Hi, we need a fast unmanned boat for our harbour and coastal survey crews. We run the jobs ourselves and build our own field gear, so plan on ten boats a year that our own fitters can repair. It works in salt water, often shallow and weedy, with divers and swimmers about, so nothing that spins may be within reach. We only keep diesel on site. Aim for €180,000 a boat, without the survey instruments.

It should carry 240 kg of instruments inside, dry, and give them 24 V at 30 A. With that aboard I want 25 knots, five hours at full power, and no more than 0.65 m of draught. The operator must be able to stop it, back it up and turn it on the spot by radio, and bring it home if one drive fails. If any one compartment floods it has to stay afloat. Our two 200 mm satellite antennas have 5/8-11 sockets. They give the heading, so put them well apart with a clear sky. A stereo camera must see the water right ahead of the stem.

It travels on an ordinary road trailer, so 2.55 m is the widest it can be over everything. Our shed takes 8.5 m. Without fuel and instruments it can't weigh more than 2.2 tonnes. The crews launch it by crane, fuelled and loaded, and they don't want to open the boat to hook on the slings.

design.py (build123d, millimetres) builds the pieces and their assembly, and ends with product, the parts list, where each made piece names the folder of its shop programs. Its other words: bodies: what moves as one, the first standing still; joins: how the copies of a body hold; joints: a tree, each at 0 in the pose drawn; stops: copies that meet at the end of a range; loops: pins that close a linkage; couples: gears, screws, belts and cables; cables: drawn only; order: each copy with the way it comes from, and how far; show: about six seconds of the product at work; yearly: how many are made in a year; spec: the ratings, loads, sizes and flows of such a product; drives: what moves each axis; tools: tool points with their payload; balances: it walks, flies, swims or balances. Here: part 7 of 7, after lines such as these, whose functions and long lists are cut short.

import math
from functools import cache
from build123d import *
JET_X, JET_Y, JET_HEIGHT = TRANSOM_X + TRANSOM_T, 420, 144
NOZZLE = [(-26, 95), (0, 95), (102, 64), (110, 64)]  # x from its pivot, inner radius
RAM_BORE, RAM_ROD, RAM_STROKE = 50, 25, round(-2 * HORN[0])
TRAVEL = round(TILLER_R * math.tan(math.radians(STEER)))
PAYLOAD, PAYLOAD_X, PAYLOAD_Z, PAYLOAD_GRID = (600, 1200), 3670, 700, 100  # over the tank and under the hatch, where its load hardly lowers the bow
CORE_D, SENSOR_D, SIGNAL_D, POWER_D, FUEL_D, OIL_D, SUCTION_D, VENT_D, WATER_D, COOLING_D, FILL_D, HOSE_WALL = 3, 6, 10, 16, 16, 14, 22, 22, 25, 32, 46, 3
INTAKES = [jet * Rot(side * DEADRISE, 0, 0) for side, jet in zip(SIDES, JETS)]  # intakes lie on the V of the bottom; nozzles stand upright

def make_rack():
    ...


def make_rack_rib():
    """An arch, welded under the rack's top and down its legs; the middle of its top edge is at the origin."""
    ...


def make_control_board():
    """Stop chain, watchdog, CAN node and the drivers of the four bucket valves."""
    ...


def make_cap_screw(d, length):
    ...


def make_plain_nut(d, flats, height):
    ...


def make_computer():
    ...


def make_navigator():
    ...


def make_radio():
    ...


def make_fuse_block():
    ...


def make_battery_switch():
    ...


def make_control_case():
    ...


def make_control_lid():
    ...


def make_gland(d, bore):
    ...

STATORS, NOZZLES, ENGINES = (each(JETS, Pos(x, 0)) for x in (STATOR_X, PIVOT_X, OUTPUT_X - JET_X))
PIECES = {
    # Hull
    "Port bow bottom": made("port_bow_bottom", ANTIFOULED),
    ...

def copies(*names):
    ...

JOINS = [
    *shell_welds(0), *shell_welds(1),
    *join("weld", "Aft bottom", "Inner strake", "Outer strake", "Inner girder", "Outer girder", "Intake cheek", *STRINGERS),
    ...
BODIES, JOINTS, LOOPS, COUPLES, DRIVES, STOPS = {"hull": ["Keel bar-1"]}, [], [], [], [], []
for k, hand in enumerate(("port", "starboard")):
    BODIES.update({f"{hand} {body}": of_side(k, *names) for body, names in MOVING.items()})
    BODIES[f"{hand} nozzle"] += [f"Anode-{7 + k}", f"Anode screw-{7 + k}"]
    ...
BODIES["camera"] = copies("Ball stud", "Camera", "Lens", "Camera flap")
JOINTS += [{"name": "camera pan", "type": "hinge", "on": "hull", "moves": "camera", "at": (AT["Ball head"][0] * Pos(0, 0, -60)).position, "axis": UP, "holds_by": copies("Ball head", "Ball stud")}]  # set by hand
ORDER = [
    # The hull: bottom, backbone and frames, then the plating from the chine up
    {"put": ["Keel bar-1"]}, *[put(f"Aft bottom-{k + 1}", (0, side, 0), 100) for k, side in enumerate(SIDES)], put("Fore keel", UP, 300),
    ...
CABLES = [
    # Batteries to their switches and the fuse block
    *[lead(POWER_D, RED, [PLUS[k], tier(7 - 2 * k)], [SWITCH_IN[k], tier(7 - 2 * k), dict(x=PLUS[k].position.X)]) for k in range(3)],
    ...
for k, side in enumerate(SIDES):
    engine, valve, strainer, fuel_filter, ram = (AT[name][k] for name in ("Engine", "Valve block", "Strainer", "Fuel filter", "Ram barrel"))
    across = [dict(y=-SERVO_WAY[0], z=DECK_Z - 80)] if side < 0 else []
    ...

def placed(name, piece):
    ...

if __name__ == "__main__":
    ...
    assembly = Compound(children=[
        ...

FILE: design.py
        *placed("Strap screw", make_cap_screw(6, 14)),  # Strap screw

        *placed("Rack", make_rack()),  # Rack
        *placed("Rack rib", make_rack_rib()),  # Rack rib
        *placed("Rack screw", make_cap_screw(6, 12)),  # Rack screw
        *placed("Computer", make_computer()),  # Computer
        *placed("Navigator", make_navigator()),  # Navigator
        *placed("Radio", make_radio()),  # Radio
        *placed("Fuse block", make_fuse_block()),  # Fuse block
        *placed("Battery switch", make_battery_switch()),  # Battery switch
        *placed("Control case", make_control_case()),  # Control case
        *placed("Control lid", make_control_lid()),  # Control lid
        *placed("Case screw", make_cap_screw(4, 14)),  # Case screw
        *placed("Case gland", make_gland(20, SIGNAL_D + 0.5)),  # Case gland
        *placed("Case nut", make_plain_nut(20, 24, 3.5)),  # Case nut
        *placed("Control board", make_control_board()),  # Control board
        *placed("Board screw", make_cap_screw(3, 8)),  # Board screw
        *placed("Module screw", make_cap_screw(6, 12)),  # Module screw
    ])

product = {
    "name": "Unmanned surface vessel",
    "yearly": 10,
    "pieces": PIECES,
    "bodies": BODIES,
    "joins": JOINS,
    "joints": JOINTS,
    "loops": LOOPS,
    "couples": COUPLES,
    "stops": STOPS,
    "drives": DRIVES,
    "cables": CABLES,
    "order": ORDER,
    "balances": True,  # it floats; ashore it needs a cradle
    "tools": [{"on": "Payload floor-1", "at": [PAYLOAD_X, 0, PAYLOAD_Z + 150], "payload_kg": 240}],
    "show": [
        {"move": {"port impeller": 720, "starboard impeller": 720}, "seconds": 1, "steady": True},
        {"move": {"port impeller": 1440, "starboard impeller": 1440, "port helm": TRAVEL, "starboard helm": TRAVEL}, "seconds": 1, "steady": True},
        {"move": {"port impeller": 2520, "starboard impeller": 2520, "port helm": -TRAVEL, "starboard helm": -TRAVEL}, "seconds": 1.5, "steady": True},
        {"move": {"port impeller": 4680, "starboard impeller": 4680, "port helm": 0, "starboard helm": 0, "port ram": RAM_STROKE, "starboard ram": RAM_STROKE}, "seconds": 3, "steady": True},
        {"move": {"port impeller": 5940, "starboard impeller": 5940, "port ram": 0.4 * RAM_STROKE}, "seconds": 1.75, "steady": True},
    ],
    # The mass is an estimate for the dry boat: 2,300 kg loaded, less 210 of fuel and 240 of payload
    "spec": {
        "grams": 1850000,
        "volts": 24,
        "hot": {outlet: 60 for outlet in copies("Exhaust outlet")},  # water-cooled exhausts
        "flows": [{"of": "water", "bar": 4, "in": (intake * Pos(0, 0, 15 - JET_HEIGHT)).position, "out": (nozzle * Pos(NOZZLE[-1][0] - 10, 0)).position} for intake, nozzle in zip(INTAKES, NOZZLES)],
        "loads": [{"joint": f"{hand} steering", "newton_metres": 250} for hand in ("port", "starboard")],
    },
}
